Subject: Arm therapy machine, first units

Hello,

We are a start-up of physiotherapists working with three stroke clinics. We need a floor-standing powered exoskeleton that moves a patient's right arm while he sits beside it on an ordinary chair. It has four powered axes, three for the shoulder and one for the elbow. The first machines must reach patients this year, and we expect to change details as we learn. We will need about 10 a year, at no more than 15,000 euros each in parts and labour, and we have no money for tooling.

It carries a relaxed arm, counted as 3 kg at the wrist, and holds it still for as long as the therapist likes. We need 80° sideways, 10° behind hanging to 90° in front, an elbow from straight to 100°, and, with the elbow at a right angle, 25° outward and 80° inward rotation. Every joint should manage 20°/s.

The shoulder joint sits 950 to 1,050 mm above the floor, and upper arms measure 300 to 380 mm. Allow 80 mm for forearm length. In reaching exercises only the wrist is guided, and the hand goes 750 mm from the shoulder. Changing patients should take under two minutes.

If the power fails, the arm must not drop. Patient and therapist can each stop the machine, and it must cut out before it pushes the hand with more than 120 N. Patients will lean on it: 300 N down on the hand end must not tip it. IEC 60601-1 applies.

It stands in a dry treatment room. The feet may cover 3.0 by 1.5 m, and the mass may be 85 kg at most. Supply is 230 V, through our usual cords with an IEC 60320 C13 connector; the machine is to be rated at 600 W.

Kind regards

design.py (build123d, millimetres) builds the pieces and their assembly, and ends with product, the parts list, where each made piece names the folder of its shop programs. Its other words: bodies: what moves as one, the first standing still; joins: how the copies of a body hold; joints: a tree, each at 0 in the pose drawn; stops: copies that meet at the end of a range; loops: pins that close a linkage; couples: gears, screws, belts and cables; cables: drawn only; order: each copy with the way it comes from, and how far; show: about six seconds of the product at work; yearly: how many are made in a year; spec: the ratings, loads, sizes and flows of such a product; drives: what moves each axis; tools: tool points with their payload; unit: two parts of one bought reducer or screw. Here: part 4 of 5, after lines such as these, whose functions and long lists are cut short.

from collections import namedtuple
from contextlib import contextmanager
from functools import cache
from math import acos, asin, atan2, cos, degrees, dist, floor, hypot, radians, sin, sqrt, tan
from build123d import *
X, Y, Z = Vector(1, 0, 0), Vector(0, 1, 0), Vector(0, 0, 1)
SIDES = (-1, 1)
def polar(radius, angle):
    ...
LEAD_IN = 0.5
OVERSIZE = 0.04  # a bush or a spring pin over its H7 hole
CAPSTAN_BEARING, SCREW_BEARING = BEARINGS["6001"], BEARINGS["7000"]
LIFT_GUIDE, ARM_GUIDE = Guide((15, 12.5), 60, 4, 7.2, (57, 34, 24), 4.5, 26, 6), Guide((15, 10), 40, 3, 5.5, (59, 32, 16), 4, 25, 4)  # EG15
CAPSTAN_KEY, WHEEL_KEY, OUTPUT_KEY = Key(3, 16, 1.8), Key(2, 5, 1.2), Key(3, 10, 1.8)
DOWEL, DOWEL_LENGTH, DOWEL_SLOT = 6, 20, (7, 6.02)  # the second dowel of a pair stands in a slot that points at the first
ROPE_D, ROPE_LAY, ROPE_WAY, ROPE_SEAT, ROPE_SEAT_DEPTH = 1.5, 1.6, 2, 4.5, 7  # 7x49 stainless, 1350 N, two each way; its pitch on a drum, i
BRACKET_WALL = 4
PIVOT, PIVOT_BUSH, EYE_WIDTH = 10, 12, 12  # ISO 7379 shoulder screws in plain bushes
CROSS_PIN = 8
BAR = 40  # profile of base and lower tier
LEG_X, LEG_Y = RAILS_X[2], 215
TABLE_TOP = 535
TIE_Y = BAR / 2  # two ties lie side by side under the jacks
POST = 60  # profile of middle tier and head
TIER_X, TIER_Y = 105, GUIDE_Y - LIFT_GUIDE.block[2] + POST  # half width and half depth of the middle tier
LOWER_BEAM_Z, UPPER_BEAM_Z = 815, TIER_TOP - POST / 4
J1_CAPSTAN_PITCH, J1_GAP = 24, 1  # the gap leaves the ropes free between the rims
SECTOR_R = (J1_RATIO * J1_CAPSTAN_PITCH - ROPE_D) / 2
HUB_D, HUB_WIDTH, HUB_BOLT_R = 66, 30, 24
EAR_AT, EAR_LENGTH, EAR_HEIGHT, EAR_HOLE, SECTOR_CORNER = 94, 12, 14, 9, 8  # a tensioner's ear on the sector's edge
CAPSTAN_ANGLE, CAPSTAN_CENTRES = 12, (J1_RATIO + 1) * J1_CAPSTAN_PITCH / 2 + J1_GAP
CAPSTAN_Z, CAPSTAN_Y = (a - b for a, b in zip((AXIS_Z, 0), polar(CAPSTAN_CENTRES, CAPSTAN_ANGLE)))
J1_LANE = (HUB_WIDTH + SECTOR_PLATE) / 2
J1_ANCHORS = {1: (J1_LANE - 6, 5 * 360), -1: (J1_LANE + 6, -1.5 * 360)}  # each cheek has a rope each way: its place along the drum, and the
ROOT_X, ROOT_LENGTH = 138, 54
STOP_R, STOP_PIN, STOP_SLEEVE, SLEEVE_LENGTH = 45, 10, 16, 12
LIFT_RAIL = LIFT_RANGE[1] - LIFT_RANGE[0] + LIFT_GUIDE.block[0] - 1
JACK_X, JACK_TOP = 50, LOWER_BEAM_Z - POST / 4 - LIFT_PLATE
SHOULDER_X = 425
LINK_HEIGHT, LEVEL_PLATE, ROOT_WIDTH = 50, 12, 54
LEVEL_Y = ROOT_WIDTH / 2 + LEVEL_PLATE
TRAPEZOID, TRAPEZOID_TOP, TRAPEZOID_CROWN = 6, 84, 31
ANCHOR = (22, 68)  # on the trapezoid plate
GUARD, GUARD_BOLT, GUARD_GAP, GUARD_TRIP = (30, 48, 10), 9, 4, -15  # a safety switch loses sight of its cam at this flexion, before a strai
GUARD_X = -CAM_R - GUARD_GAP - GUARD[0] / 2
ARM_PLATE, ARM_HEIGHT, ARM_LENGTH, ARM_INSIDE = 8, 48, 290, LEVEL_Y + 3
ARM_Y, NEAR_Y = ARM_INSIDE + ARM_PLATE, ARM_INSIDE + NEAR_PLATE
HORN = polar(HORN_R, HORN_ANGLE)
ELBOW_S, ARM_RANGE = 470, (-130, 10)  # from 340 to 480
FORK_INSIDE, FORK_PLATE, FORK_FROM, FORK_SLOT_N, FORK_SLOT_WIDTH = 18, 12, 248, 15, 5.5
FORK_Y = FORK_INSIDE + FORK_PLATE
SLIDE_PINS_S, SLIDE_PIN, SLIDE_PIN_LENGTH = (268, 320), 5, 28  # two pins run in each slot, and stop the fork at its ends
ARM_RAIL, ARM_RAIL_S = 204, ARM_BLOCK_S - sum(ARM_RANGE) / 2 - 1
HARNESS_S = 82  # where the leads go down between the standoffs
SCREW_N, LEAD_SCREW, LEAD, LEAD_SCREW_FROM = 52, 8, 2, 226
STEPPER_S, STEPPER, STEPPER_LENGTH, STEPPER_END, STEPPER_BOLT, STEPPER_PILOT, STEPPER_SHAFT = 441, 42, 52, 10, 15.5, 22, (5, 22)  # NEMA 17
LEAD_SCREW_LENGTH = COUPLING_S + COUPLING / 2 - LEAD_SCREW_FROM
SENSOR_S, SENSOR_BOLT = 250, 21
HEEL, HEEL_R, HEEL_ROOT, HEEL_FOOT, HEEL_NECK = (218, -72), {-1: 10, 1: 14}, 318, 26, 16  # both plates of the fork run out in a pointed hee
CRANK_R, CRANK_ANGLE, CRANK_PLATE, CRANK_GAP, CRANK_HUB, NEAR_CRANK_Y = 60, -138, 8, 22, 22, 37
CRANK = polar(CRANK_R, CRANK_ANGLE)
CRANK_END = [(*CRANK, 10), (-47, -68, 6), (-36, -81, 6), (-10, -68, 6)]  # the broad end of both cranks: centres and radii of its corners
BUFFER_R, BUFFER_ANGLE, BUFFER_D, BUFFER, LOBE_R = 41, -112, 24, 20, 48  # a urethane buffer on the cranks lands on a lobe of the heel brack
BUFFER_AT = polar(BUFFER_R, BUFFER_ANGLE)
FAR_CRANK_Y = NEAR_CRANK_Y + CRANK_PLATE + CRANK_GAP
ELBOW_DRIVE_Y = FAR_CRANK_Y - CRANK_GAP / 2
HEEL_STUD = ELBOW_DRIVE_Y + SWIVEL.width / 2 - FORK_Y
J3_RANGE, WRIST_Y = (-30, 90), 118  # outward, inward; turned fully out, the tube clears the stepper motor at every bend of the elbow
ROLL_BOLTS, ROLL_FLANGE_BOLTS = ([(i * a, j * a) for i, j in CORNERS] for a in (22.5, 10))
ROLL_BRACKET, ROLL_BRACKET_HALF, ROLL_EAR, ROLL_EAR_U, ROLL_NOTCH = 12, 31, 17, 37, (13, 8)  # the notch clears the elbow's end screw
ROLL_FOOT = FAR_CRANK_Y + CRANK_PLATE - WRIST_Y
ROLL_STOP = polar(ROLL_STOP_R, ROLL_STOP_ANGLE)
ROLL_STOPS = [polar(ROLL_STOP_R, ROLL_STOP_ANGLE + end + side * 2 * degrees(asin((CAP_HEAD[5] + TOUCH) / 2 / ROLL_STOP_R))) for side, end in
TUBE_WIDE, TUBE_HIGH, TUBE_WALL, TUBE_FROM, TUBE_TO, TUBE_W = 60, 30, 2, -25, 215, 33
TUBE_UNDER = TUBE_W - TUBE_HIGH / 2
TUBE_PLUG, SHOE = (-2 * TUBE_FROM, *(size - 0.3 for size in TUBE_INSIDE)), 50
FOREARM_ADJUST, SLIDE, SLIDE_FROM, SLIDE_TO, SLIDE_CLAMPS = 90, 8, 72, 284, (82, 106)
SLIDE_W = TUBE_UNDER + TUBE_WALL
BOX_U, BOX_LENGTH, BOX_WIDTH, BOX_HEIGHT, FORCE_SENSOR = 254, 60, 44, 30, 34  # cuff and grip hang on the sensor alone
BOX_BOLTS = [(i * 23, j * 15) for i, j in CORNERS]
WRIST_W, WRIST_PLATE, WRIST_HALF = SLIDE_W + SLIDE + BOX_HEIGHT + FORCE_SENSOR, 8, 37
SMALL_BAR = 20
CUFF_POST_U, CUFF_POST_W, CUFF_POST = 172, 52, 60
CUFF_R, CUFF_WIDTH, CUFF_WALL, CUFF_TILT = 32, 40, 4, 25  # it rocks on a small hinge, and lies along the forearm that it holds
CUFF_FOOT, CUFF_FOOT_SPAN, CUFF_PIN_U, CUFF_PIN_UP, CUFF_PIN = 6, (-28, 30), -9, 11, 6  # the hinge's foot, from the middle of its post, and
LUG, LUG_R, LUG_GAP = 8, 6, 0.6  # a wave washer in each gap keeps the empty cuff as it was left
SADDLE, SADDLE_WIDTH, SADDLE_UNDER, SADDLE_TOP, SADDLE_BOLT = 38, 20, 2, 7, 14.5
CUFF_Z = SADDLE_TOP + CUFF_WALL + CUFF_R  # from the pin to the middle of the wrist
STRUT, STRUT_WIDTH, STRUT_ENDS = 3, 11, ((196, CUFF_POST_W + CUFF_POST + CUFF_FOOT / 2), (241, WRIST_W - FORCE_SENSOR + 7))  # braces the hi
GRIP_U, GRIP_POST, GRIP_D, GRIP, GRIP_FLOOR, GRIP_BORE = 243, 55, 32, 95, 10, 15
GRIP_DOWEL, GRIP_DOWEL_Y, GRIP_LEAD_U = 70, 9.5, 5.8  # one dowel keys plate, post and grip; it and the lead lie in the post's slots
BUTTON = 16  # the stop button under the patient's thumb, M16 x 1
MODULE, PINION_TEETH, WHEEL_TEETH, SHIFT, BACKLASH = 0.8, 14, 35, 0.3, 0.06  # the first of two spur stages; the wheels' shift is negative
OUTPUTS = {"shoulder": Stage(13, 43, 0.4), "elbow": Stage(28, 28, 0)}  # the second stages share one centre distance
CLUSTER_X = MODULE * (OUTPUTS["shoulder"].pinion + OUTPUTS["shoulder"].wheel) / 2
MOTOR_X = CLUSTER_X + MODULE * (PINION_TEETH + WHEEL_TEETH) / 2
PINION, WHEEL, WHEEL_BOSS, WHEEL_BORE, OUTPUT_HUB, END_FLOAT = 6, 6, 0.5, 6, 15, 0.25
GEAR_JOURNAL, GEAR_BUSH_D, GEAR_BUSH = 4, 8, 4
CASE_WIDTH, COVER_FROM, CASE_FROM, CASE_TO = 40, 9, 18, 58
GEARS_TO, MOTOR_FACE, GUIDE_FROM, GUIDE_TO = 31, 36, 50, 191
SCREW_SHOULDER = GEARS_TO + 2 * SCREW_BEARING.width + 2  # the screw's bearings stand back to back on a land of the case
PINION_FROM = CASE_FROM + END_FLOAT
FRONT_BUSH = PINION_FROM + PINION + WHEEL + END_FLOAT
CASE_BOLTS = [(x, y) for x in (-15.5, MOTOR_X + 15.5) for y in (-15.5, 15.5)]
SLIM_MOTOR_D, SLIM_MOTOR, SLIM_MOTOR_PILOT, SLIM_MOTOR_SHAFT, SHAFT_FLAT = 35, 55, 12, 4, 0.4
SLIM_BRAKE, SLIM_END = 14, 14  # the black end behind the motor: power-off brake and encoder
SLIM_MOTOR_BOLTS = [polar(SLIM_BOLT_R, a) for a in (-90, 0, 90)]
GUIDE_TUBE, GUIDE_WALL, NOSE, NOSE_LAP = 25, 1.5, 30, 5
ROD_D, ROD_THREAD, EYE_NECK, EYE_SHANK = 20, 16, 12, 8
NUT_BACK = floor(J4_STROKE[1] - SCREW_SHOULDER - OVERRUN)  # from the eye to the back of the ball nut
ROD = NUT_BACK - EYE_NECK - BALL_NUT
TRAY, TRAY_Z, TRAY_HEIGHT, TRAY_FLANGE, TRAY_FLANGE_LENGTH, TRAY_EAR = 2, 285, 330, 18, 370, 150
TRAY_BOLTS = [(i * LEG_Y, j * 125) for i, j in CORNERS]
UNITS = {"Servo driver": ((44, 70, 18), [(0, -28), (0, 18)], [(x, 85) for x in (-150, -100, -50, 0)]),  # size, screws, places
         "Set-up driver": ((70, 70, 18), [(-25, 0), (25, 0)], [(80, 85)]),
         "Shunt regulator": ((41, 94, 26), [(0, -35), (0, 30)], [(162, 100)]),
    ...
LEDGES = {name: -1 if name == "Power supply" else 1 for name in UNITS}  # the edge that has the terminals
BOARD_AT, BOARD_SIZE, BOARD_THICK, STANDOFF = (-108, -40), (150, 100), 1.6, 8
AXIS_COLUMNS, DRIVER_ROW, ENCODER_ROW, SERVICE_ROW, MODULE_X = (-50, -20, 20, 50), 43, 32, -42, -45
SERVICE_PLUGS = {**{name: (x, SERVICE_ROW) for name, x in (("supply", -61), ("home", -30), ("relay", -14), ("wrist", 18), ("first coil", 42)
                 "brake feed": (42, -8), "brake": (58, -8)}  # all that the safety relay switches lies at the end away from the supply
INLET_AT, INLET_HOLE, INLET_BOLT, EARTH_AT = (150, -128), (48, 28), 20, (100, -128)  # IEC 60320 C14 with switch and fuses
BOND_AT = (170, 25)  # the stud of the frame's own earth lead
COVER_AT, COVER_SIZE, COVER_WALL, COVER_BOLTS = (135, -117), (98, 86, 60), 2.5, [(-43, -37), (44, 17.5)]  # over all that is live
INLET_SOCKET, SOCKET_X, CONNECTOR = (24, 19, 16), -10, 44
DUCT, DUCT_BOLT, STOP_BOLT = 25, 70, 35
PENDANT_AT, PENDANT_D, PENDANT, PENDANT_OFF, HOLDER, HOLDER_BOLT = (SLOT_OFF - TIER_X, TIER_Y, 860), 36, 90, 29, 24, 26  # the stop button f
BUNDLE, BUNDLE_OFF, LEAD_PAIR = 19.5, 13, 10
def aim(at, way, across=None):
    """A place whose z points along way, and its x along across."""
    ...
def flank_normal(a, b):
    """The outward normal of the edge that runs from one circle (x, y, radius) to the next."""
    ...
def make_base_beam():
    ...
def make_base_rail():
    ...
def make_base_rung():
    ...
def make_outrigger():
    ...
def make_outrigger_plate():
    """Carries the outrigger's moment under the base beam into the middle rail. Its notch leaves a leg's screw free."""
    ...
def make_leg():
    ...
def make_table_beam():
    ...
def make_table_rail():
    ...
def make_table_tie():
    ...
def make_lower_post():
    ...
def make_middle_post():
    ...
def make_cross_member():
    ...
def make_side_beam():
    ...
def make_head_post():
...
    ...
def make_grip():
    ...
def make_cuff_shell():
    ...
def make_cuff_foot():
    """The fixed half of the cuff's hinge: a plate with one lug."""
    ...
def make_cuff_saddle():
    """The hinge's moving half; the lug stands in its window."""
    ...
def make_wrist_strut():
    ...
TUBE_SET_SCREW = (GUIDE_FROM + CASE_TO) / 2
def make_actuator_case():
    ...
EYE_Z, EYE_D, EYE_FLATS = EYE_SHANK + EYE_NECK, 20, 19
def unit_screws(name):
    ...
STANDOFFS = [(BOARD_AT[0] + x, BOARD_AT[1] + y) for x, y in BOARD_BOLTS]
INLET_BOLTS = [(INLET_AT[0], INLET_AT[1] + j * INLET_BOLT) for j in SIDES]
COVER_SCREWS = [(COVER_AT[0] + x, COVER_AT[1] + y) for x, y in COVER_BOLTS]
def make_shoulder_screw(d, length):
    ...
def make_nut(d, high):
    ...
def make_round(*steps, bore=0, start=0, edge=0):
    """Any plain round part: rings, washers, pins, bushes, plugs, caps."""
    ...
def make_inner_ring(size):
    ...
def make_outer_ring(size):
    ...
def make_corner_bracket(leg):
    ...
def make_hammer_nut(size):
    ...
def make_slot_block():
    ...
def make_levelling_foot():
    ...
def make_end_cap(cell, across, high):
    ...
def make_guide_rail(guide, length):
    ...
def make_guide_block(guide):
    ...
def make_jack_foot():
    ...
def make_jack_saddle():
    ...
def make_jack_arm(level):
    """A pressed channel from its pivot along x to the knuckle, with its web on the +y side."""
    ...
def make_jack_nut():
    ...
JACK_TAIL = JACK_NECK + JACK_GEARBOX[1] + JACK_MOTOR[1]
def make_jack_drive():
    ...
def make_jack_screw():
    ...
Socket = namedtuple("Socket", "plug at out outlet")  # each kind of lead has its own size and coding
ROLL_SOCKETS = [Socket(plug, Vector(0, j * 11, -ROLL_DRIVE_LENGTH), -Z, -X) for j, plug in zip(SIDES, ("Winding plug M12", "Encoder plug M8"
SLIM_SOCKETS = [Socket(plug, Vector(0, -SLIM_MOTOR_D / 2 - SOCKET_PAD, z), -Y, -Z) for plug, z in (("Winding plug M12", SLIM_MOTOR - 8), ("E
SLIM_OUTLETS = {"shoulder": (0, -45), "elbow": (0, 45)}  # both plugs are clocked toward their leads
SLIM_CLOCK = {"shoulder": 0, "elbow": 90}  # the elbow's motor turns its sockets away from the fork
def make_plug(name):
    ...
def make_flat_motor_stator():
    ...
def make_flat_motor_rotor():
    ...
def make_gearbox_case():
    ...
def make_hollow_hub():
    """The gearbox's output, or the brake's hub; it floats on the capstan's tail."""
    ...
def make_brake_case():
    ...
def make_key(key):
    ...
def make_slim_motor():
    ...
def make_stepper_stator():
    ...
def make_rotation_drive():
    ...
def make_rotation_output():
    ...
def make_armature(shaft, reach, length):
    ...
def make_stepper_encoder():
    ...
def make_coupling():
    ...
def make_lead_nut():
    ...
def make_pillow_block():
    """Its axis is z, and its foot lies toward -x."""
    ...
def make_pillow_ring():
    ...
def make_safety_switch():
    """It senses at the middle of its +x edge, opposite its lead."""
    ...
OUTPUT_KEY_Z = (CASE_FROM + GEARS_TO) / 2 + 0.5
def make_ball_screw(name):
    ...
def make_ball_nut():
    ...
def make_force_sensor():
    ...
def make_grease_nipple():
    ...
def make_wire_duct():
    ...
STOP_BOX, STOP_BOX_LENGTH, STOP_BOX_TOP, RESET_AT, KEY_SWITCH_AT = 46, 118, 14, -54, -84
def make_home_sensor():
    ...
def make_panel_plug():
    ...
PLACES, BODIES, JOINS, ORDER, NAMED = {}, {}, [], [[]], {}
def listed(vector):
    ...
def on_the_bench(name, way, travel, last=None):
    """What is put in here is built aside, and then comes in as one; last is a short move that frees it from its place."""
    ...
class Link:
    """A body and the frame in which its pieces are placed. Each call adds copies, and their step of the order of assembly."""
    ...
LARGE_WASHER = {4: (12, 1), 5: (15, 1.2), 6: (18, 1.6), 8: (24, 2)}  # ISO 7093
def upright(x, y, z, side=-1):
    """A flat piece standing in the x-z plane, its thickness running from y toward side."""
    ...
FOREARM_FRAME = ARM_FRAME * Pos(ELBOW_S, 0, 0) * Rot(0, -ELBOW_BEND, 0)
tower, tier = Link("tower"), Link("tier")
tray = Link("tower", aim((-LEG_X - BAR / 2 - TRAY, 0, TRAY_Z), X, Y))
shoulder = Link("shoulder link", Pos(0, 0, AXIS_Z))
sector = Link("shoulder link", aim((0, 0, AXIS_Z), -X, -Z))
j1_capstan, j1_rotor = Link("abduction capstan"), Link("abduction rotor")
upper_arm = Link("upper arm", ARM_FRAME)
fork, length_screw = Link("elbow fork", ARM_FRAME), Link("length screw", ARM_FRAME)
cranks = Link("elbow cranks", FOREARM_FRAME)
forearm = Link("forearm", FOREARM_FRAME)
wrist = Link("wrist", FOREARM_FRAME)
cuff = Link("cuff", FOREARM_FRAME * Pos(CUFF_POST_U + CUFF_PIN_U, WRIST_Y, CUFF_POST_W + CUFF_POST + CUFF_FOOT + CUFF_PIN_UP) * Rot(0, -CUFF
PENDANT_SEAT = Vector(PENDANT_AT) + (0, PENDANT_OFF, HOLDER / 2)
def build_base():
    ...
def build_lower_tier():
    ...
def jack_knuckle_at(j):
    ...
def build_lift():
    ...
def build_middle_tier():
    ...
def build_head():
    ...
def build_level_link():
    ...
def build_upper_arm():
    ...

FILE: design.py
def build_elbow():
    with on_the_bench("elbow shaft", Y, 70):
        shaft = cranks.put("Elbow shaft", aim((0, 0.5 - FORK_Y, 0), Y))
        fork.bearing("6003", (ELBOW_S, FORK_Y, 0), -Y, cranks, NAMED["fork plates"][1], shaft)
    fork.bearing("6001", (ELBOW_S, ELBOW_SEATS_Y[0], 0), -Y, cranks, NAMED["fork plates"][0], shaft)
    cranks.washered("Hex bolt M5x12", (0, -FORK_Y, 0), -Y)
    with on_the_bench("cranks", Y, 70):
        NAMED["far crank"] = cranks.put("Forearm crank", upright(0, FAR_CRANK_Y + CRANK_PLATE, 0))
        at = Vector(BUFFER_AT[0], NEAR_CRANK_Y, BUFFER_AT[1])
        cranks.put("Long crank spacer", aim(at + Y * (CRANK_PLATE + CRANK_GAP), -Y), -Y, 20)
        cranks.put("Outer crank", upright(0, NEAR_CRANK_Y + CRANK_PLATE, 0), -Y, 20)
        NAMED["buffer"] = cranks.put("Elbow buffer", aim(at, -Y), -Y, 20)
        cranks.put("Shoulder screw 10x50", aim(at - Y * BUFFER, -Y), -Y, 70)
        cranks.put("Thin nut M8", aim(at + Y * (2 * CRANK_PLATE + CRANK_GAP), Y), Y, 10)
    cranks.washered("Button screw M8x16", (0, FAR_CRANK_Y + CRANK_PLATE, 0), Y)


def build_forearm():
    fixed, turning = (Link(link.body, FOREARM_FRAME * Pos(0, WRIST_Y, 0)) for link in (cranks, forearm))  # z is the axis of rotation
    with on_the_bench("rotation drive", Y, 70):
        fixed.put("Rotation bracket", Location())
        NAMED["J3 drive"] = [fixed.add("Rotation drive case", Location()), turning.add("Rotation drive output", Location())]
        fixed.step(NAMED["J3 drive"], -Z, 30)
        fixed.screws("Countersunk screw M4x20", [(x, y, ROLL_BRACKET) for x, y in ROLL_BOLTS], Z)
        NAMED["rotation stops"] = fixed.screws("Cap screw M5x10", [(x, y, ROLL_BRACKET) for x, y in ROLL_STOPS], Z)
        NAMED["J3 plugs"] = [fixed.plug(socket, Vector()) for socket in ROLL_SOCKETS]
    fixed.screws("Cap screw M6x25", [(i * ROLL_EAR_U, ROLL_FOOT + ROLL_EAR, ROLL_BRACKET / 2) for i in SIDES], Y)
    with on_the_bench("forearm", turning.way(Z), 30):
        NAMED["forearm tube"] = turning.put("Forearm tube", aim((TUBE_FROM, 0, TUBE_W), X, Z))
        turning.put("Tube plug", Pos(0, 0, SLIDE_W), -X)
        NAMED["rotation dog"], = turning.screws("Cap screw M5x12", [(*ROLL_STOP, TUBE_UNDER)], -Z)
    turning.screws("Cap screw M5x35", [(x, y, SLIDE_W + TUBE_PLUG[2]) for x, y in ROLL_FLANGE_BOLTS], Z)

def build_wrist():
    top = WRIST_W + WRIST_PLATE
    with on_the_bench("wrist", wrist.way(X), 160):
        wrist.put("Wrist plate", Pos(WRIST_FROM, WRIST_Y, WRIST_W))
        wrist.put("Grip post", Pos(GRIP_U, WRIST_Y, top), Z)
        wrist.screws("Countersunk screw M5x20", [(GRIP_U, WRIST_Y, WRIST_W)], -Z)
        wrist.put("Force sensor", Pos(BOX_U, WRIST_Y, WRIST_W - FORCE_SENSOR), -Z)
        wrist.screws("Countersunk screw M5x16", [(BOX_U + u, WRIST_Y + y, top) for u, y in BOX_BOLTS], Z, 80)
        box = wrist.put("Wrist box", Pos(BOX_U, WRIST_Y, SLIDE_W + SLIDE), -Z)
        wrist.put("Panel plug", upright(BOX_U, WRIST_Y - BOX_WIDTH / 2, SLIDE_W + SLIDE + PLUG_W), -Y, 20, (box, "snap"))
        slide = NAMED["slide"] = wrist.put("Forearm slide", Pos(SLIDE_FROM, WRIST_Y, SLIDE_W), -Z)
        wrist.put("Slide shoe", Pos(SLIDE_FROM, WRIST_Y, SLIDE_W + SLIDE), Z, 20, (slide, "glue"))
        wrist.screws("Cap screw M5x45", [(BOX_U + u, WRIST_Y + y, SLIDE_W) for u, y in BOX_BOLTS], -Z)
        wrist.put("Cuff post", Pos(CUFF_POST_U, WRIST_Y, CUFF_POST_W), -X)
        wrist.screws("Cap screw M4x25", [(WRIST_FROM - SMALL_BAR + CUFF_SEAT, WRIST_Y + j * SMALL_BAR / 2, CUFF_BOLT_W) for j in SIDES], -X)
        NAMED["cuff foot"] = wrist.put("Cuff foot", Pos(CUFF_POST_U, WRIST_Y, CUFF_POST_W + CUFF_POST), Z)
        wrist.screws("Countersunk screw M5x16", [(CUFF_POST_U, WRIST_Y + j * SMALL_BAR / 2, CUFF_POST_W + CUFF_POST + CUFF_FOOT) for j in SIDES], Z)
        wrist.put("Wrist strut", upright(0, WRIST_Y - BOX_WIDTH / 2, 0), -Y, 30)
        wrist.screws("Button screw M3x10", [(u, WRIST_Y - BOX_WIDTH / 2 - STRUT, w) for u, w in STRUT_ENDS], -Y)
        NAMED["cuff saddle"] = cuff.put("Cuff saddle", upright(0, SADDLE_WIDTH / 2, 0), Z, 20)
        for j in SIDES:
            NAMED["cuff washer"] = cuff.put("Wave washer M6", aim(Y * j * (LUG / 2 + LUG_GAP), -j * Y), Z, 20)
        cuff.put(f"Shoulder screw {CUFF_PIN}x{SADDLE_WIDTH}", aim(-Y * SADDLE_WIDTH / 2, -Y), -Y, 35)
        cuff.put("Lock nut M5", aim(Y * SADDLE_WIDTH / 2, Y), Y, 15)
        shell = NAMED["cuff"] = cuff.put("Cuff shell", Pos(0, 0, CUFF_Z), Z, 20)
        cuff.screws("Countersunk screw M3x8", [(i * SADDLE_BOLT, 0, CUFF_Z - CUFF_R - 0.3) for i in SIDES], Z)
        cuff.put("Wrist strap", aim((-CUFF_WIDTH / 2, 0, CUFF_Z), X), Z, 50, (shell, "glue"))
        wrist.put(f"Dowel 6x{GRIP_DOWEL}", Pos(GRIP_U, WRIST_Y + GRIP_DOWEL_Y, WRIST_W), Z, 80)
        wrist.put("Grip", Pos(GRIP_U, WRIST_Y, top + GRIP_POST), Z)
        wrist.put("Cap screw M5x20", Pos(GRIP_U, WRIST_Y, top + GRIP_POST + GRIP_FLOOR), Z, 130)
        wrist.put("Grip stop button", Pos(GRIP_U, WRIST_Y, top + GRIP_POST + GRIP), Z, 30)
    for u in SLIDE_CLAMPS:
        NAMED["forearm clamp"], _ = wrist.washered("Button screw M6x12", (u, WRIST_Y, SLIDE_W - TUBE_WALL), -Z)


def build_actuator(name, rear, front, motor_side, way, pivot):
    """One push-rod actuator between two pins, which run along y; pivot fits out the lug of its cover."""
    length, frame, title = (front - rear).length, aim(rear, front - rear, motor_side), name.capitalize()
    case, rod, screw, cluster, rotor = (Link(f"{name} {part}", frame) for part in ("case", "rod", "screw", "cluster", "rotor"))
    pin, half_pitch = X if motor_side.Y else Y, 0 if OUTPUTS[name].pinion % 2 else 180 / OUTPUTS[name].pinion  # turns a gap of the pinion toward the output wheel
    on_cluster = lambda z: Pos(CLUSTER_X, 0, z) * Rot(0, 0, half_pitch)
    on_rotor = lambda z: Pos(MOTOR_X, 0, z) * Rot(0, 0, (180 - half_pitch * WHEEL_TEETH) / PINION_TEETH)
    clocked = lambda socket, turn: Socket(socket.plug, *[v.rotate(Axis.Z, SLIM_CLOCK[name]) for v in (socket.at, socket.out, socket.outlet.rotate(Axis.Y, turn))])
    clock = Rot(0, 0, SLIM_CLOCK[name])
    face, brake, encoder = (Vector(MOTOR_X, 0, MOTOR_FACE + z) for z in (0, SLIM_MOTOR, SLIM_MOTOR + SLIM_BRAKE))
    with on_the_bench(f"{name} actuator", way, 120):
        body = case.put("Actuator case", Location())
        case.put("Gear bush", Pos(CLUSTER_X, 0, FRONT_BUSH), -Z, 20, (body, "press"))
        case.bearing("7000", (0, 0, GEARS_TO + SCREW_BEARING.width), -Z, screw, body)
        with on_the_bench(f"{name} ball screw", case.way(Z), 60):
            ball_screw = [screw.add(f"{title} ball screw", Location()), rod.add(f"{title} ball nut", Pos(0, 0, length - NUT_BACK))]
            screw.step(ball_screw)
            case.bearing("7000", (0, 0, SCREW_SHOULDER), -Z, screw, shaft=ball_screw[0], travel=50)
        motor = [case.add("Slim motor stator", Pos(face) * clock), rotor.add("Slim motor rotor", on_rotor(MOTOR_FACE))]
        case.step([*motor, case.add("Slim motor brake", Pos(brake)), case.add("Slim motor encoder", Pos(encoder) * clock)], Z, 40)
        case.screws("Cap screw M2.5x10", [(MOTOR_X + x, y, GEARS_TO) for x, y in SLIM_MOTOR_BOLTS], -Z)
        gears = [rotor.put("Motor pinion", on_rotor(FRONT_BUSH - PINION), -Z, 20, (motor[1], "glue"))]
        screw.key(OUTPUT_KEY, SCREW_BEARING.bore, Pos(0, 0, OUTPUT_KEY_Z), ball_screw[0], via=[-Z * 25])
        with on_the_bench(f"{name} cluster", case.way(-Z), 30):
            pinion = cluster.put(f"{title} pinion shaft", on_cluster(PINION_FROM))
            cluster.key(WHEEL_KEY, WHEEL_BORE, on_cluster(PINION_FROM + PINION + WHEEL / 2), pinion)
            gears += [cluster.put("Gear wheel", on_cluster(PINION_FROM + PINION), Z, 15), pinion]
        gears.append(screw.put(f"{title} output wheel", Pos(0, 0, CASE_FROM), -Z, 30))
        screw.put("Thin nut M10x1", aim((0, 0, CASE_FROM), -Z), -Z, 10)
        with on_the_bench(f"{name} cover", case.way(-Z), 20):
            cover = case.put(f"{title} actuator cover", Location())
            case.put("Gear bush", Pos(CLUSTER_X, 0, CASE_FROM - GEAR_BUSH), Z, 10, (cover, "press"))
        case.screws("Cap screw M3x16", [(x, y, COVER_FROM) for x, y in CASE_BOLTS], -Z)
        pivot(case, cover)
        rod.put("Piston", Pos(0, 0, length - NUT_BACK + 0.5), Z, 160, (ball_screw[1], "glue"))
        rod.put("Push rod", Pos(0, 0, length - EYE_NECK - ROD), Z, 140)
        tube = case.put("Actuator tube", Pos(0, 0, GUIDE_FROM), Z, 250)
        for j in SIDES:
            case.screws("Set screw M4x8", [(0, j * (GUIDE_TUBE / 2 + 8), TUBE_SET_SCREW)], j * Y)
        case.put("Actuator nose", Pos(0, 0, GUIDE_TO), Z, 120, (tube, "glue"))
        eye = rod.put("Rod eye", aim((0, 0, length - EYE_Z), Z, pin.cross(Z)), Z, 20)
        rod.put("Pivot bush", aim(Z * length - pin * EYE_WIDTH / 2, pin), pin, 14, (eye, "press"))
        plugs = [case.plug(clocked(socket, turn), unit) for socket, turn, unit in zip(SLIM_SOCKETS, SLIM_OUTLETS[name], (face, encoder))]
    return dict(name=name, case=case, motor=motor, ball_screw=ball_screw, gears=gears, plugs=plugs, body=body, rear=rear, front=front)


def build_actuators():
    anchor, horn = Vector(ROOT_X + ANCHOR[0], 0, ANCHOR[1]), Vector(HORN[0], 0, HORN[1])
    rear, front = shoulder.point(anchor), upper_arm.point(horn)
    fit_bush = lambda case, cover: case.put("Pivot bush", aim(-Y * EYE_WIDTH / 2, Y), Y, 14, (cover, "press"))
    NAMED["shoulder"] = build_actuator("shoulder", rear, front, (front - rear).cross(Y).normalized(), Z, fit_bush)
    for link, at, spacer, half, length in ((shoulder, anchor, "Anchor spacer", LEVEL_Y + TRAPEZOID, 90), (upper_arm, horn, "Horn spacer", ARM_Y, 100)):
        for j in SIDES:
            NAMED[spacer] = link.put(spacer, aim(at + Y * j * (EYE_WIDTH / 2 + 0.1), j * Y), -X if link is shoulder else Z, 30)
        link.put(f"Shoulder screw 10x{length}", aim(at - Y * half, -Y), -Y, 120)
        link.put("Lock nut M8", aim(at + Y * half, Y), Y, 20)
    heel, crank = Vector(HEEL[0], 0, HEEL[1]), Vector(CRANK[0], 0, CRANK[1])

    def fit_stud(case, cover):
        ring = case.add("Swivel bearing ring", aim((0, 0, 0), X))
        case.step([ring, fork.add("Swivel bearing ball", aim(heel + Y * ELBOW_DRIVE_Y, Y))], -X, 14)
        JOINS.append([ring, cover, "press"])
        fork.put("Heel stud", aim(heel + Y * FORK_Y, Y), -Y, 40)
        fork.washered("Button screw M4x8", heel + Y * (FORK_Y + HEEL_STUD), Y)

    NAMED["elbow"] = build_actuator("elbow", fork.point(heel + Y * ELBOW_DRIVE_Y), cranks.point(crank + Y * ELBOW_DRIVE_Y), Y, fork.way(-Z), fit_stud)
    fork.put("Heel spacer", aim(heel + Y * FORK_INSIDE, -Y), -X, 30)
    fork.screws("Cap screw M8x70", [heel - Y * FORK_Y], -Y)
    along = crank.normalized()
    for j in SIDES:
        cranks.put("Short crank spacer", aim(crank + Y * (ELBOW_DRIVE_Y + j * CRANK_GAP / 2), -j * Y), along, 30)
    cranks.put("Shoulder screw 10x30", aim(crank + Y * (FAR_CRANK_Y + CRANK_PLATE), Y), Y, 60)
    cranks.put("Thin nut M8", aim(crank + Y * NEAR_CRANK_Y, -Y), -Y, 10)


def build_electrics():
    points = [tray.point((x, y, TRAY)) for x, y in TRAY_BOLTS]
    for at in points:
        tower.hammer_nut(at, -X, Z, BAR)
    with on_the_bench("tray", -X, 100):
        sheet = tray.put("Tray", Location())
        for x, y in STANDOFFS:
            tray.put("Standoff", Pos(x, y, 0), -Z, 12, (sheet, "press"))
        for x, y in (EARTH_AT, BOND_AT):
            tray.put("Earth stud", Pos(x, y, 0), -Z, 15, (sheet, "press"))
            tray.put("Nut M4", Pos(x, y, TRAY), Z, 15)
        for name, (_, _, places) in UNITS.items():
            for x, y in places:
                tray.put(name, Pos(x, y, TRAY), Z)
            tray.screws("Button screw M4x8", [(x, y, 0) for x, y in unit_screws(name)], -Z)
        tray.put("Control board", Pos(*BOARD_AT, STANDOFF), Z)
        tray.screws("Button screw M3x8", [(x, y, STANDOFF + BOARD_THICK) for x, y in STANDOFFS], Z)
        inlet = tray.put("Mains inlet", Pos(*INLET_AT, 0), -Z)
        tray.screws("Button screw M3x10", [(x, y, -3) for x, y in INLET_BOLTS], -Z)
        for x, y in INLET_BOLTS:
            tray.put("Lock nut M3", Pos(x, y, TRAY), Z, 10)
        with on_the_bench("mains cover", tray.way(Z), 70):
            cover = tray.put("Mains cover", Pos(*COVER_AT, TRAY))
            for x, y in COVER_SCREWS:
                tray.put("Insert M4", aim((x, y, TRAY), -Z), -Z, 12, (cover, "press"))  # melted in with a hot tip
        tray.screws("Button screw M4x8", [(x, y, 0) for x, y in COVER_SCREWS], -Z)
    tower.screws("Button screw M6x10", [at - X * TRAY for at in points], -X)
    tray.put("Cord connector", Pos(INLET_AT[0] + SOCKET_X, INLET_AT[1], -3), -Z, 30, (inlet, "press"))  # it plugs in by hand
    at = Vector(-LEG_X, LEG_Y - BAR / 2, TRAY_Z + BOND_AT[1])
    tower.hammer_nut(at, -Y, Z, BAR)  # its teeth bite through the anodising, for the frame's earth lead
    tower.washered("Button screw M6x10", at, -Y)
    at = Vector(0, TIER_Y, UPPER_BEAM_Z)
    for i in SIDES:
        tier.hammer_nut(at + X * i * STOP_BOLT, Y, X, POST // 2)
    place = aim(at, Y, -X)
    controls = [tier.add(name, place * Pos(0, down, STOP_BOX)) for name, down in (("Stop mushroom", -STOP_BOX_TOP), ("Reset button", RESET_AT), ("Key switch", KEY_SWITCH_AT))]
    tier.step([tier.add("Stop station", place), *controls], Y)
    tier.screws("Button screw M6x12", [at + X * i * STOP_BOLT + Y * BRACKET_WALL for i in SIDES], Y)
    points = [Vector(PENDANT_AT) + Z * k * HOLDER_BOLT for k in SIDES]
    for at in points:
        tier.hammer_nut(at, Y, Z, POST // 2)
    holder = tier.put("Pendant holder", aim(PENDANT_AT, Y, -X), Y)
    tier.screws("Button screw M6x12", [at + Y * BRACKET_WALL for at in points], Y)
    pendant = [tier.add("Stop pendant", Pos(PENDANT_SEAT)), tier.add("Pendant mushroom", Pos(PENDANT_SEAT + Z * 8))]
    tier.step(pendant, Z, PENDANT + 10)
    JOINS.append([pendant[0], holder, "rests"])


build_base()
build_lower_tier()
build_lift()
build_middle_tier()
build_head()
build_level_link()
build_upper_arm()
build_elbow()
build_forearm()
build_wrist()
build_actuators()
build_electrics()


# ================================================================ ropes and leads
def run(link, *places):
    return [(link.body, link.point(at)) for at in places]


def headings(points):
    """The way through each point; the shorter of its two chords counts more."""
    chords = [(b - a) / (b - a).length ** 2 for (_, a), (_, b) in zip(points, points[1:])]
    return [(a + b).normalized() for a, b in zip(chords[:1] + chords, chords + chords[-1:])]


def cable(d, finish, points):
    return {"d": d, "finish": finish, "through": [[body, listed(at), listed(way)] for (body, at), way in zip(points, headings(points))]}


def strand(bundle, k, count, radius):
    """The k-th of count leads that are laid round the centre line of a bundle."""
    laid = []
    for step, ((body, at), way) in enumerate(zip(bundle, headings(bundle))):
        across, (u, v) = way.cross(Y).normalized(), polar(radius, 360 * k / count + 20 * step)
        laid.append((body, at + across * u + across.cross(way) * v))
    return laid


def arc(centre, radius, first, last, z0, z1=None, step=15):
    """Points of a rope that lies on a drum, moving from z0 to z1 as it goes round."""
    count, rise = max(round(abs(last - first) / step), 2), 0 if z1 is None else z1 - z0
    return [Vector(centre) + Vector(*polar(radius, first + (last - first) * k / count), z0 + rise * k / count) for k in range(count + 1)]


def abduction_rope(plate, side):
    """From its tensioner round the sector's corner, over the rim, round the capstan, and into its cross hole."""
    (angle, along, _), (anchor, last) = sector_edge(side), J1_ANCHORS[side]
    middle, leave = plate * J1_LANE, CAPSTAN_ANGLE + side * degrees(acos(1 - J1_GAP / CAPSTAN_CENTRES))
    z = plate * (anchor + ROPE_LAY * (last - leave - 180) / 360)
    seat, centre = tensioner_seat(side, plate), Vector(*polar(CAPSTAN_CENTRES, CAPSTAN_ANGLE))
    tip = angle + side * degrees(asin((HUB_D / 2 - SECTOR_CORNER) / (SECTOR_R - SECTOR_CORNER)))
    corner = arc(polar(SECTOR_R - SECTOR_CORNER, tip), SECTOR_CORNER + ROPE_D / 2, angle + side * 78, tip, middle, step=25)
    rim = arc((0, 0), SECTOR_R + ROPE_D / 2, tip - side * 3, leave, middle, z)
    turns = arc(centre, J1_CAPSTAN_PITCH / 2, leave + 180, last - side * 6, z, plate * anchor, 45)
    end = centre + Z * plate * anchor
    return (run(sector, *[seat + along * step for step in (-11, 0, EAR_LENGTH, EAR_LENGTH + 3)], *corner, *rim)
            + run(Link(tier.body, sector.frame), *turns, end + X * side * 10) + run(Link(j1_capstan.body, sector.frame), end))


def terminal(unit, along, k=0):
    size, _, places = UNITS[unit]
    return Vector(places[k][0] + along, places[k][1] + LEDGES[unit] * (size[1] / 2 - 5), TRAY + 0.75 * size[2])


def board_plug(x, y):
    return Vector(BOARD_AT[0] + x, BOARD_AT[1] + y, STANDOFF + BOARD_THICK)


def service_plug(name):
    return board_plug(*SERVICE_PLUGS[name])


def leaving(at, high=38):
    """The start of a lead that stands up from the tray."""
    return run(tray, at, (at.X, at.Y, high))


def jumper(d, finish, a, b, high=40):
    """A lead from terminal to terminal, bowed over the tray; a long one lies flat."""
    span = Vector(b.X - a.X, b.Y - a.Y)
    rise, shares = (10, (28 / span.length, 1 - 28 / span.length)) if span.length > 100 else (min(span.length / 3, 25), (0.5,))
    return cable(d, finish, leaving(a, high) + run(tray, *[Vector(a.X, a.Y, high + rise) + span * share for share in shares]) + leaving(b, high)[::-1])


BLACK, RED, BLUE, YELLOW, EARTH, ROPE = "black rubber", "#7c1c1a plastic", "#2f5fa8 plastic", "#b9b23a plastic", "#8fae2c plastic", "stainless steel"
SAG_Y = -LEVEL_Y - BUNDLE_OFF
UNDER_TABLE = (62, TIE_Y + 11, TABLE_TOP - BAR - BUNDLE_OFF)  # three ties keep the loops' weight off the terminals; the loops take up the lift
ON_LEG, ON_TIER = (LEG_X + 11, LEG_Y - BAR / 2 - BUNDLE_OFF, 222), (TIER_X + BUNDLE_OFF, 90, LOWER_BEAM_Z + 9)
ON_CASE = (28, CASE_WIDTH / 2 + BUNDLE_OFF, (CASE_FROM + MOTOR_FACE) / 2)  # from the gear case to the arm plate the harness is free, so that its sag pays out over the horn
ON_ARM = (HARNESS_S + 2, BUNDLE_OFF - ARM_INSIDE, -5)
TO_ROOT = (run(tower, (-92, -20, 380), (-22, 14, 396), (18, 28, 452), UNDER_TABLE, (112, 24, 472), (165, -6, 447), (205, -42, 400), (228, -58, 335), (263, -60, 284), (305, -60, 273), (339, -60, 313),
               (331, -60, 393), (298, -60, 445))
           + run(tier, (221, -60, 634), (181, -60, 722), (165, -60, 790), (155, -58, 888))
           + run(shoulder, (135, -58, -58), (128, -58, 17), (127, -33, 66), (150, -30, 96)) + run(NAMED["shoulder"]["case"], ON_CASE))
TO_PLATE = (TO_ROOT + run(shoulder, (214, -40, 86), (236, SAG_Y, 48), (262, SAG_Y, 6), (303, SAG_Y, -10), (346, SAG_Y, 8))
            + run(upper_arm, (-76, -50, 8), (-62, -28, 58), (-15, -29, 60), (14, -44, 45), (HARNESS_S / 2, -(ARM_INSIDE + NEAR_Y) / 2, ARM_HEIGHT / 2 + BUNDLE_OFF)))
TO_HEEL = TO_PLATE + run(upper_arm, (HARNESS_S - 18, -40, 39), (HARNESS_S - 2, -29, 22), ON_ARM, (HARNESS_S + 7, -31, -32), (110, -48, -52), (150, -49, -70), (205, -49, -96))
TO_STEPPER = TO_HEEL + run(fork, (290, -28, -116), (360, -25, -124), (421, -28, -110), (486, -32, -80), (526, -40, -40), (536, -48, 5))
TIP_WAY = flank_normal(*CRANK_END[1:3])
TIP = (Vector(CRANK_END[1][:2]) + Vector(CRANK_END[2][:2])) / 2 + TIP_WAY * (CRANK_END[1][2] + BUNDLE_OFF)
ON_CRANK = (TIP.X, FAR_CRANK_Y + CRANK_PLATE / 2, TIP.Y)
TO_CRANK = TO_HEEL + run(fork, (274, -42, -100), (341, -36, -84), (410, -24, -74), (470, -2, -80)) + run(cranks, (-72, 14, -52), (-60, 42, -81), ON_CRANK)
TO_HEAD = (run(tower, (-78, 20, 372), (0, 120, 318), (84, 174, 236), ON_LEG, (200, 172, 212), (275, 140, 175), (334, 135, 218), (339, 140, 364), (309, 140, 487))
           + run(tier, (222, 120, 680), (165, 100, 744), (128, 91, 790), ON_TIER))
PLUG_FACE = Vector(BOX_U, WRIST_Y - BOX_WIDTH / 2 - 14, SLIDE_W + SLIDE + PLUG_W)
CASE_SIDE = (MOTOR_X + CASE_WIDTH / 2, 0, (CASE_FROM + MOTOR_FACE) / 2)
Mount = namedtuple("Mount", "link foot way out seat")  # a tie that holds two leads, which run along way
MOUNTS = {"shoulder": Mount(NAMED["shoulder"]["case"], CASE_SIDE, -Y, X, NAMED["shoulder"]["body"]),
          "elbow": Mount(NAMED["elbow"]["case"], CASE_SIDE, Z, X, NAMED["elbow"]["body"]),
          "stepper": Mount(fork, (STEPPER_S + STEPPER_LENGTH + STEPPER_END, -12, SCREW_N), Y, X, NAMED["stepper end"]),
          "tube": Mount(forearm, (TUBE_TO - 29, WRIST_Y - TUBE_WIDE / 2, TUBE_W), Z, -Y, NAMED["forearm tube"]),
          "slide": Mount(wrist, (BOX_U, WRIST_Y - 20, SLIDE_W), X, -Z, NAMED["slide"])}


def held(name, side=0):
    """A lead's way through its tie."""
    link, foot, way, out, _ = MOUNTS[name]
    return run(link, *[Vector(foot) + out * BUNDLE_OFF + way.cross(out) * side * LEAD_PAIR / 4 + way * step for step in (-7, 7)])


def tray_leads():
    inlet, stud, cord = Vector(*INLET_AT, 32), Vector(*EARTH_AT, TRAY + 3.2), Vector(INLET_AT[0] + SOCKET_X, INLET_AT[1], -3 - CONNECTOR)
    data = run(tray, board_plug(MODULE_X, -BOARD_SIZE[1] / 2) + Z * 12, board_plug(MODULE_X, -66) + Z * 18, board_plug(MODULE_X + 6, -73) + Z * 48)
    return [cable(7, BLACK, run(tray, cord, cord - Z * 25) + run(tower, (-285, 105, 150), (-360, 55, 114), (-430, 10, 55), (-520, -60, 6), (-640, -200, 4))),
            cable(4, BLUE, data + run(tower, (-62, -100, 230), (-58, -30, 322), (-40, 0, 322), (-29, 0, 270), (-24, 0, 205))),
            jumper(2.5, "#6b4226 plastic", inlet + X * 16, terminal("Power supply", 80), 42), jumper(2.5, BLUE, inlet + X * 6, terminal("Power supply", 70), 42),
            jumper(2.5, EARTH, inlet - X * 10, stud, 38), jumper(2.5, EARTH, stud, terminal("Power supply", 55), 36),
            cable(2.5, EARTH, run(tray, (*BOND_AT, TRAY + 3.2), (*BOND_AT, 18), (BOND_AT[0] + 9, BOND_AT[1], 29), (LEG_Y - BAR / 2 - 2, BOND_AT[1], 29))),
            jumper(4, RED, terminal("Power supply", -30), terminal("Contactor", 14), 46), jumper(4, RED, terminal("Contactor", 6), terminal("Contactor", 14, 1), 40),
            jumper(4, RED, terminal("Contactor", 6, 1), terminal("Fuse block", 28), 40), jumper(4, BLACK, terminal("Power supply", -55), terminal("Fuse block", 21), 44),
            jumper(3, RED, terminal("Power supply", -80), service_plug("supply"), 44), jumper(4, YELLOW, service_plug("relay"), terminal("Safety relay", 10), 38),
            *[jumper(3, YELLOW, terminal("Safety relay", x), terminal("Contactor", -14, k), high) for k, (x, high) in enumerate(((32, 46), (37, 41)))],
            *[jumper(3, YELLOW, service_plug(name), terminal("Contactor", -8, k), high) for k, (name, high) in enumerate((("second coil", 52), ("first coil", 48)))],
            jumper(3, YELLOW, terminal("Safety relay", 27), service_plug("brake feed"), 38),
            jumper(4, YELLOW, terminal("Contactor", -1, 1), terminal("Contactor", -1), 36), jumper(5, BLACK, terminal("Fuse block", 14), terminal("Shunt regulator", 0), 44),
            *[jumper(5, BLACK, terminal("Fuse block", 7 * k - 28), terminal("Servo driver", 2, k), 30) for k in range(4)],
            jumper(5, BLACK, terminal("Fuse block", 0), terminal("Set-up driver", -25), 42),
            *[jumper(3, YELLOW, board_plug(x, DRIVER_ROW), terminal("Servo driver", -12, k), 26) for k, x in enumerate(AXIS_COLUMNS)],
            cable(4, BLACK, leaving(terminal("Set-up driver", -16)) + run(tower, (-88, 90, 392), (-84, 160, 330), (-92, 200, 220), (-96, 270, 110), (-96, 340, 20), (-96, 420, 3)))]


def tower_leads():
    station, pendant = Vector(0, TIER_Y + STOP_BOX / 2, UPPER_BEAM_Z + STOP_BOX_TOP - STOP_BOX_LENGTH), PENDANT_SEAT - Z * PENDANT
    to_motor = lambda j: run(tier, *([(119, 84, 852), (122, 64, CAPSTAN_Z), (116, 43, CAPSTAN_Z + 12)] if j > 0 else [(117, 97, 852), (101, 110, 874), (80, 101, CAPSTAN_Z - 10)])) + NAMED["J1 plugs"][j > 0]
    to_stop = run(tier, (128, 98, 850), (156, 132, 860), (162, 186, 848), (136, 216, 826), (70, 218, 804), (22, 215, 806), station + (10, 0, -16), station + X * 10)
    to_brake = run(tier, (112, 88, 842), (88, 90, 850), (0, 100, 850), (-51, 96, 866), (-65, 72, CAPSTAN_Z - 1)) + NAMED["brake plug"]
    leads = ((8, BLACK, terminal("Servo driver", 13), to_motor(-1)), (5, BLACK, board_plug(AXIS_COLUMNS[0], ENCODER_ROW), to_motor(1)), (5, RED, terminal("Safety relay", 19), to_stop),
             (3, BLACK, service_plug("brake"), to_brake))
    to_jack = lambda i, jack: (run(tower, (-82, 118 + 4 * i, 408 + 4 * i), (i * 20 - 30, 190, 446), (i * JACK_X, 262, 490), (i * JACK_X, 292, 570))
                               + run(jack.drive, *[jack_knuckle_at(1) + (0, JACK_TAIL + out, -down) for out, down in ((46, 20), (16, 0), (0, 0))]))
    coil = run(tier, station - X * 10, station - (10, 0, 26), (-18, 216, 772), (-48, 218, 745), (-80, 220, 750), pendant - Z * 14, pendant)  # it stretches to 2.5 m
    return [*[cable(d, finish, leaving(start, max(start.Z + 18, 38)) + strand(TO_HEAD, k, len(leads), 5) + end) for k, (d, finish, start, end) in enumerate(leads)],
            *[cable(5, BLACK, leaving(terminal("Set-up driver", 19 - 5 * i)) + to_jack(i, jack)) for i, jack in zip(SIDES, NAMED["jacks"])], cable(5, BLACK, coil)]

def arm_leads():
    shoulder_case, elbow_case = NAMED["shoulder"]["case"], NAMED["elbow"]["case"]
    to_plug = lambda link, plugs, j, *ways: run(link, *ways[j > 0]) + plugs[j > 0]
    at_shoulder = lambda j: (run(shoulder_case, (34, 30, 3 * j - 20), (64, 24, 3 * j + 10)) + held("shoulder", j)
                             + to_plug(shoulder_case, NAMED["shoulder"]["plugs"], j, [(64, -27, 24), (48, -38, 31)], [(76, -24, 38), (75, -33, 60), (70, -34.5, 80)]))
    at_elbow = lambda j: (run(fork, (208 - 3 * j, -8, -114)) + run(elbow_case, (-10, -38, -12 - 3 * j), (35, -30, -16 - 3 * j), (66, -12 - 3 * j, -10), (75, -2 - 3 * j, 8)) + held("elbow", -j)
                          + to_plug(elbow_case, NAMED["elbow"]["plugs"], j, [], [(76, -14, 52), (76.5, -25, 74)]))
    at_stepper = lambda j: (run(fork, (524, -42, SCREW_N - 14 + 3 * j)) + held("stepper", -j)
                            + to_plug(fork, NAMED["stepper plugs"], j, [(523, 10, 48), (531, 26, 44), (525, 38, 42)], [(520, 10, 57), (522, 24, 60), (516, 33, 62)]))
    at_rotation = lambda j: to_plug(cranks, NAMED["J3 plugs"], j, [(-52, 96, -86)], [(-55, 106, -84), (-45, 125, -81)])
    at_sensor = run(upper_arm, (70, -52, 33), (112, -48, 29), (160, -46, 27), (199, -46, 29), (216, -46, 35), (SENSOR_S - SENSOR_BOLT + 4, -ARM_Y + ARM_PLATE / 2, 38))
    guard = Vector(SHOULDER_X + GUARD_X - GUARD[0] / 2, (ROOT_WIDTH - GUARD[2]) / 2, 0)
    at_guard = run(shoulder, (222, -25, 62), (240, -19, 30), (275, -2, 8), guard - (38, 2, 0), guard - X * 10, guard)
    to_tube = lambda j: (run(cranks, *[Vector(at) + Z * 3 * j for at in ((-48, 96, -100), (-20, 112, -106), (15, 114, -104))])
                         + run(forearm, *[Vector(at) + Z * 3 * j for at in ((67, 96, -88), (124, 74, -68))], (164 - 3 * j, 64, -52), (180 - 3 * j, 69, -10)) + held("tube", -j))
    at_plug = to_tube(1) + run(forearm, (188, 68, 64)) + run(wrist, (210, 52, 88), (242, 40, 84), (BOX_U, 42, 58), PLUG_FACE - Y * 20, PLUG_FACE)
    spare = to_tube(-1) + run(forearm, (196, 70, 58)) + run(wrist, (214, 66, 54), (216, 66, 22), (210, 72, -8), (226, 90, -4)) + held("slide") + run(wrist, (290, 90, 4), (318, 80, -8))
    hole, foot = Vector(BOX_U + BOX_LENGTH / 2, WRIST_Y, WRIST_W - FORCE_SENSOR - 8), Vector(GRIP_U + GRIP_LEAD_U, WRIST_Y, WRIST_W + WRIST_PLATE + GRIP_POST)
    to_grip = run(wrist, PLUG_FACE + (4, 22, 0), PLUG_FACE + (6, 32, 3), hole + (-14, 0, -2), hole - X * 4, hole + X * 4, hole + (14, 0, 24),
                  foot + (36, 0, -32), foot + (12, 0, -19), foot + (0.6, 0, -8), foot, foot + Z * (GRIP_FLOOR + 6), foot + (-GRIP_LEAD_U, 0, 40), foot + (-GRIP_LEAD_U, 0, GRIP - 14))
    to_sensor = run(wrist, PLUG_FACE + (-4, 22, 0), PLUG_FACE + (-4, 32, 2), PLUG_FACE + (-4, 37, 8), (BOX_U - 4, WRIST_Y + 2, WRIST_W - FORCE_SENSOR))
    winding, encoder = (lambda axis: terminal("Servo driver", 13, axis)), (lambda axis: board_plug(AXIS_COLUMNS[axis], ENCODER_ROW))
    ring = ((5, BLACK, winding(1), TO_ROOT[:-2], at_shoulder(-1)), (5, BLACK, encoder(1), TO_ROOT[:-2], at_shoulder(1)),
            (5, BLACK, winding(2), TO_CRANK, at_rotation(-1)), (5, RED, encoder(2), TO_CRANK, at_rotation(1)),
            (5, BLACK, winding(3), TO_HEEL, at_elbow(-1)), (5, BLACK, encoder(3), TO_HEEL, at_elbow(1)),
            (5, BLACK, terminal("Set-up driver", -6), TO_STEPPER, at_stepper(-1)), (5, "#5d3a58 plastic", service_plug("wrist"), TO_CRANK, at_plug),
            (5, BLACK, terminal("Fuse block", 7), TO_CRANK, spare))
    core = ((2.5, YELLOW, service_plug("home"), TO_PLATE, at_sensor), (3, BLACK, terminal("Set-up driver", 4), TO_STEPPER, at_stepper(1)), (3, BLACK, terminal("Safety relay", 2), TO_ROOT, at_guard))
    laid = lambda leads, radius: [cable(d, finish, leaving(start) + strand(way, 4 * k, len(leads), radius) + end) for k, (d, finish, start, way, end) in enumerate(leads)]
    return [*laid(ring, 7), *laid(core, 2), cable(2.5, BLACK, to_grip), cable(3, BLACK, to_sensor)]


def build_ties():
    """Ties along the harness; those with a mount hold it to the tower and to each link."""
    ways, first = headings(TO_HEEL), len(TO_ROOT)
    for link, at, way, out, seat in ((tower, UNDER_TABLE, X, -Z, NAMED["table tie", 1]), (tower, ON_LEG, X, -Y, NAMED["leg", 1, 1]), (tier, ON_TIER, Z, X, NAMED["side beam"]),
                                     (NAMED["shoulder"]["case"], ON_CASE, 3 * Z - X, Y, NAMED["shoulder"]["body"]), (upper_arm, ON_ARM, Z, Y, NAMED["arm plate"]),
                                     (cranks, ON_CRANK, Y, Vector(TIP_WAY.X, 0, TIP_WAY.Y), NAMED["far crank"])):
        link.put("Tie mount", aim(at, way, out), join=(seat, "glue"), in_place="tied")
    for k in (*range(first + 1, first + 5), first + 6, len(TO_PLATE) - 1):
        Link(TO_HEEL[k][0]).put("Cable tie", aim(TO_HEEL[k][1], ways[k], ways[k].cross(Y).cross(ways[k])), in_place="tied")
    for link, foot, way, out, seat in MOUNTS.values():
        link.put("Lead mount", aim(Vector(foot) + out * BUNDLE_OFF, way, out), join=(seat, "glue"), in_place="tied")


build_ties()


def copies(name, piece):
    return [place * piece for place in PLACES[name]]


if __name__ == "__main__":
    assembly = Compound(children=[
        *copies("Base beam", make_base_beam()),  # Base beam
        *copies("Base rail", make_base_rail()),  # Base rail
        *copies("Base rung", make_base_rung()),  # Base rung
        *copies("Hammer nut", make_hammer_nut(6)),  # Hammer nut
        *copies("Corner bracket 38", make_corner_bracket(38)),  # Corner bracket 38
        *copies("Outrigger", make_outrigger()),  # Outrigger
        *copies("Outrigger plate", make_outrigger_plate()),  # Outrigger plate
        *copies("Slot block", make_slot_block()),  # Slot block
        *copies("Levelling foot", make_levelling_foot()),  # Levelling foot
        *copies("Leg", make_leg()),  # Leg
        *copies("Table beam", make_table_beam()),  # Table beam
        *copies("Table rail", make_table_rail()),  # Table rail
        *copies("Table tie", make_table_tie()),  # Table tie
        *copies("Lower post", make_lower_post()),  # Lower post
        *copies("Wire duct", make_wire_duct()),  # Wire duct
        *copies("Hammer nut M4", make_hammer_nut(4)),  # Hammer nut M4
        *copies("Lift rail", make_guide_rail(LIFT_GUIDE, LIFT_RAIL)),  # Lift rail
        *copies("Lift block", make_guide_block(LIFT_GUIDE)),  # Lift block
        *copies("Lift stop", make_lift_stop()),  # Lift stop
        *copies("Stop bush", make_stop_bush()),  # Stop bush
        *copies("Jack foot", make_jack_foot()),  # Jack foot
        *copies("Jack lower arm", make_jack_arm("lower")),  # Jack lower arm
        *copies("Jack upper arm", make_jack_arm("upper")),  # Jack upper arm
        *copies("Jack nut", make_jack_nut()),  # Jack nut
        *copies("Jack screw", make_jack_screw()),  # Jack screw
        *copies("Jack drive", make_jack_drive()),  # Jack drive
        *copies("Jack saddle", make_jack_saddle()),  # Jack saddle
        *copies("Lift plate", make_lift_plate()),  # Lift plate
        *copies("Runner plate", make_runner_plate()),  # Runner plate
        *copies("Lock nut M8", make_nut(8, 9.2)),  # Lock nut M8
        *copies("Middle post", make_middle_post()),  # Middle post
        *copies("Side beam", make_side_beam()),  # Side beam
        *copies("Cross member", make_cross_member()),  # Cross member
        *copies("Corner bracket 30", make_corner_bracket(30)),  # Corner bracket 30
        *copies("End cap 60", make_end_cap(POST // 2, 2, 2)),  # End cap 60
        *copies("End cap 40", make_end_cap(BAR, 1, 1)),  # End cap 40
        *copies("End cap 80x40", make_end_cap(BAR, 2, 1)),  # End cap 80x40
        *copies("Motor hanger", make_motor_hanger()),  # Motor hanger
        *copies("Bearing hanger", make_bearing_hanger()),  # Bearing hanger
        *copies("Hanger bridge", make_hanger_bridge()),  # Hanger bridge
        *copies("Bearing 6001 outer ring", make_outer_ring("6001")),  # Bearing 6001 outer ring
        *copies("Bearing 6001 inner ring", make_inner_ring("6001")),  # Bearing 6001 inner ring
        *copies("Flat motor stator", make_flat_motor_stator()),  # Flat motor stator
        *copies("Flat motor rotor", make_flat_motor_rotor()),  # Flat motor rotor
        *copies("Flat gearbox case", make_gearbox_case()),  # Flat gearbox case
        *copies("Flat gearbox output", make_hollow_hub()),  # Flat gearbox output
        *copies("Brake case", make_brake_case()),  # Brake case
        *copies("Brake hub", make_hollow_hub()),  # Brake hub
        *copies("Key 3x16", make_key(CAPSTAN_KEY)),  # Key 3x16
        *copies("Key 3x10", make_key(OUTPUT_KEY)),  # Key 3x10
        *copies("Key 2x5", make_key(WHEEL_KEY)),  # Key 2x5
        *copies("Motor plug M17", make_plug("Motor plug M17")),  # Motor plug M17
        *copies("Winding plug M12", make_plug("Winding plug M12")),  # Winding plug M12
        *copies("Encoder plug M8", make_plug("Encoder plug M8")),  # Encoder plug M8
        *copies("Brake plug M8", make_plug("Brake plug M8")),  # Brake plug M8
        *copies("Abduction capstan", make_abduction_capstan()),  # Abduction capstan
        *copies("Head post", make_head_post()),  # Head post
        *copies("Bearing housing", make_bearing_housing()),  # Bearing housing
        *copies("Bearing 6005 outer ring", make_outer_ring("6005")),  # Bearing 6005 outer ring
        *copies("Bearing 6005 inner ring", make_inner_ring("6005")),  # Bearing 6005 inner ring
        *copies("Bearing 6204 outer ring", make_outer_ring("6204")),  # Bearing 6204 outer ring
        *copies("Bearing 6204 inner ring", make_inner_ring("6204")),  # Bearing 6204 inner ring
        *copies("Grease nipple", make_grease_nipple()),  # Grease nipple
        *copies("Stop pin", make_stop_pin()),  # Stop pin
        *copies("Stop sleeve", make_round((STOP_SLEEVE, SLEEVE_LENGTH), bore=STOP_PIN, edge=LEAD_IN)),  # Stop sleeve
        *copies("Sector hub", make_sector_hub()),  # Sector hub
        *copies("Abduction fork", make_abduction_fork()),  # Abduction fork
        *copies("Lock nut M5", make_nut(5, 6.2)),  # Lock nut M5
        *copies("Dowel 6x26", make_round((DOWEL, 26), edge=LEAD_IN)),  # Dowel 6x26
        *copies("Dowel 6x20", make_round((DOWEL, DOWEL_LENGTH), edge=LEAD_IN)),  # Dowel 6x20
        *copies("Dowel 6x70", make_round((DOWEL, GRIP_DOWEL), edge=LEAD_IN)),  # Dowel 6x70
        *copies("Rope tensioner", make_round((4, 10), (8, 3), (4, 4), (7, 4), bore=ROPE_D + 0.3, start=-10)),  # Rope tensioner
        *copies("Abduction shaft", make_abduction_shaft()),  # Abduction shaft
        *copies("Spring pin 8x35", make_round((CROSS_PIN + OVERSIZE, 35), bore=4.5, edge=LEAD_IN)),  # Spring pin 8x35
        *copies("Shaft cap", make_shaft_cap()),  # Shaft cap
        *copies("Shaft spacer", make_shaft_spacer()),  # Shaft spacer
        *copies("Root block", make_root_block()),  # Root block
        *copies("Spring pin 8x50", make_round((CROSS_PIN + OVERSIZE, 50), bore=4.5, edge=LEAD_IN)),  # Spring pin 8x50
        *copies("Level plate", make_level_plate()),  # Level plate
        *copies("Bearing 6003 outer ring", make_outer_ring("6003")),  # Bearing 6003 outer ring
        *copies("Bearing 6003 inner ring", make_inner_ring("6003")),  # Bearing 6003 inner ring
        *copies("Trapezoid plate", make_trapezoid_plate()),  # Trapezoid plate
        *copies("Safety switch", make_safety_switch()),  # Safety switch
        *copies("Switch cam", make_switch_cam()),  # Switch cam
        *copies("Flexion shaft", make_flexion_shaft()),  # Flexion shaft
        *copies("Flexion spacer", make_flexion_spacer()),  # Flexion spacer
        *copies("Inner arm plate", make_inner_arm_plate()),  # Inner arm plate
        *copies("Arm block", make_arm_block()),  # Arm block
        *copies("Arm standoff", make_arm_standoff()),  # Arm standoff
        *copies("Slide carrier", make_slide_carrier()),  # Slide carrier
        *copies("Dowel 5x28", make_round((SLIDE_PIN, SLIDE_PIN_LENGTH), edge=LEAD_IN)),  # Dowel 5x28
        *copies("Arm rail", make_guide_rail(ARM_GUIDE, ARM_RAIL)),  # Arm rail
        *copies("Arm guide block", make_guide_block(ARM_GUIDE)),  # Arm guide block
        *copies("Large washer M8", make_round(LARGE_WASHER[8], bore=8.4)),  # Large washer M8
        *copies("Slotted plate", make_slotted_plate()),  # Slotted plate
        *copies("Heel bracket", make_heel_bracket()),  # Heel bracket
        *copies("Heel spacer", make_heel_spacer()),  # Heel spacer
        *copies("Large washer M6", make_round(LARGE_WASHER[6], bore=6.4)),  # Large washer M6
        *copies("Large washer M5", make_round(LARGE_WASHER[5], bore=5.3)),  # Large washer M5
        *copies("Large washer M4", make_round(LARGE_WASHER[4], bore=4.3)),  # Large washer M4
        *copies("Upper arm plate", make_upper_arm_plate()),  # Upper arm plate
        *copies("Home sensor", make_home_sensor()),  # Home sensor
        *copies("Home magnet", make_round((8, 5))),  # Home magnet
        *copies("Sensor dog", make_sensor_dog()),  # Sensor dog
        *copies("Nut block", make_nut_block()),  # Nut block
        *copies("Motor bracket", make_motor_bracket()),  # Motor bracket
        *copies("Stepper stator", make_stepper_stator()),  # Stepper stator
        *copies("Stepper rotor", make_armature(*STEPPER_SHAFT, STEPPER_LENGTH)),  # Stepper rotor
        *copies("Stepper encoder", make_stepper_encoder()),  # Stepper encoder
        *copies("Pillow block", make_pillow_block()),  # Pillow block
        *copies("Pillow block ring", make_pillow_ring()),  # Pillow block ring
        *copies("Lead screw", make_round((LEAD_SCREW, LEAD_SCREW_LENGTH), edge=LEAD_IN)),  # Lead screw
        *copies("Lead nut", make_lead_nut()),  # Lead nut
        *copies("Shaft coupling", make_coupling()),  # Shaft coupling
        *copies("Outer crank", make_outer_crank()),  # Outer crank
        *copies("Elbow shaft", make_elbow_shaft()),  # Elbow shaft
        *copies("Forearm crank", make_forearm_crank()),  # Forearm crank
        *copies("Rotation bracket", make_rotation_bracket()),  # Rotation bracket
        *copies("Rotation drive case", make_rotation_drive()),  # Rotation drive case
        *copies("Rotation drive output", make_rotation_output()),  # Rotation drive output
        *copies("Forearm tube", make_forearm_tube()),  # Forearm tube
        *copies("Tube plug", make_tube_plug()),  # Tube plug
        *copies("Wrist plate", make_wrist_plate()),  # Wrist plate
        *copies("Grip post", make_grip_post()),  # Grip post
        *copies("Wrist box", make_wrist_box()),  # Wrist box
        *copies("Force sensor", make_force_sensor()),  # Force sensor
        *copies("Panel plug", make_panel_plug()),  # Panel plug
        *copies("Forearm slide", make_forearm_slide()),  # Forearm slide
        *copies("Slide shoe", make_slide_shoe()),  # Slide shoe
        *copies("Cuff post", make_cuff_post()),  # Cuff post
        *copies("Cuff shell", make_cuff_shell()),  # Cuff shell
        *copies("Cuff foot", make_cuff_foot()),  # Cuff foot
        *copies("Cuff saddle", make_cuff_saddle()),  # Cuff saddle
        *copies("Wrist strut", make_wrist_strut()),  # Wrist strut
        *copies("Shoulder screw 6x20", make_shoulder_screw(CUFF_PIN, SADDLE_WIDTH)),  # Shoulder screw 6x20
        *copies("Wave washer M6", make_round((12, LUG_GAP + 0.2), bore=6.4)),  # Wave washer M6
        *copies("Wrist strap", make_round((2 * CUFF_R, CUFF_WIDTH), bore=2 * CUFF_R - 12, edge=2)),  # Wrist strap
        *copies("Grip", make_grip()),  # Grip
        *copies("Grip stop button", make_round((BUTTON, 14), (22, 3), (14, 4), start=-14, edge=LEAD_IN)),  # Grip stop button
        *copies("Actuator case", make_actuator_case()),  # Actuator case
        *copies("Bearing 7000 outer ring", make_outer_ring("7000")),  # Bearing 7000 outer ring
        *copies("Bearing 7000 inner ring", make_inner_ring("7000")),  # Bearing 7000 inner ring
        *copies("Shoulder ball screw", make_ball_screw("shoulder")),  # Shoulder ball screw
        *copies("Elbow ball screw", make_ball_screw("elbow")),  # Elbow ball screw
        *copies("Shoulder ball nut", make_ball_nut()),  # Shoulder ball nut
        *copies("Elbow ball nut", make_ball_nut()),  # Elbow ball nut
        *copies("Slim motor stator", make_slim_motor()),  # Slim motor stator
        *copies("Slim motor rotor", make_armature(SLIM_MOTOR_SHAFT, 20, SLIM_MOTOR)),  # Slim motor rotor
        *copies("Slim motor brake", make_round((SLIM_MOTOR_D, SLIM_BRAKE), edge=LEAD_IN)),  # Slim motor brake
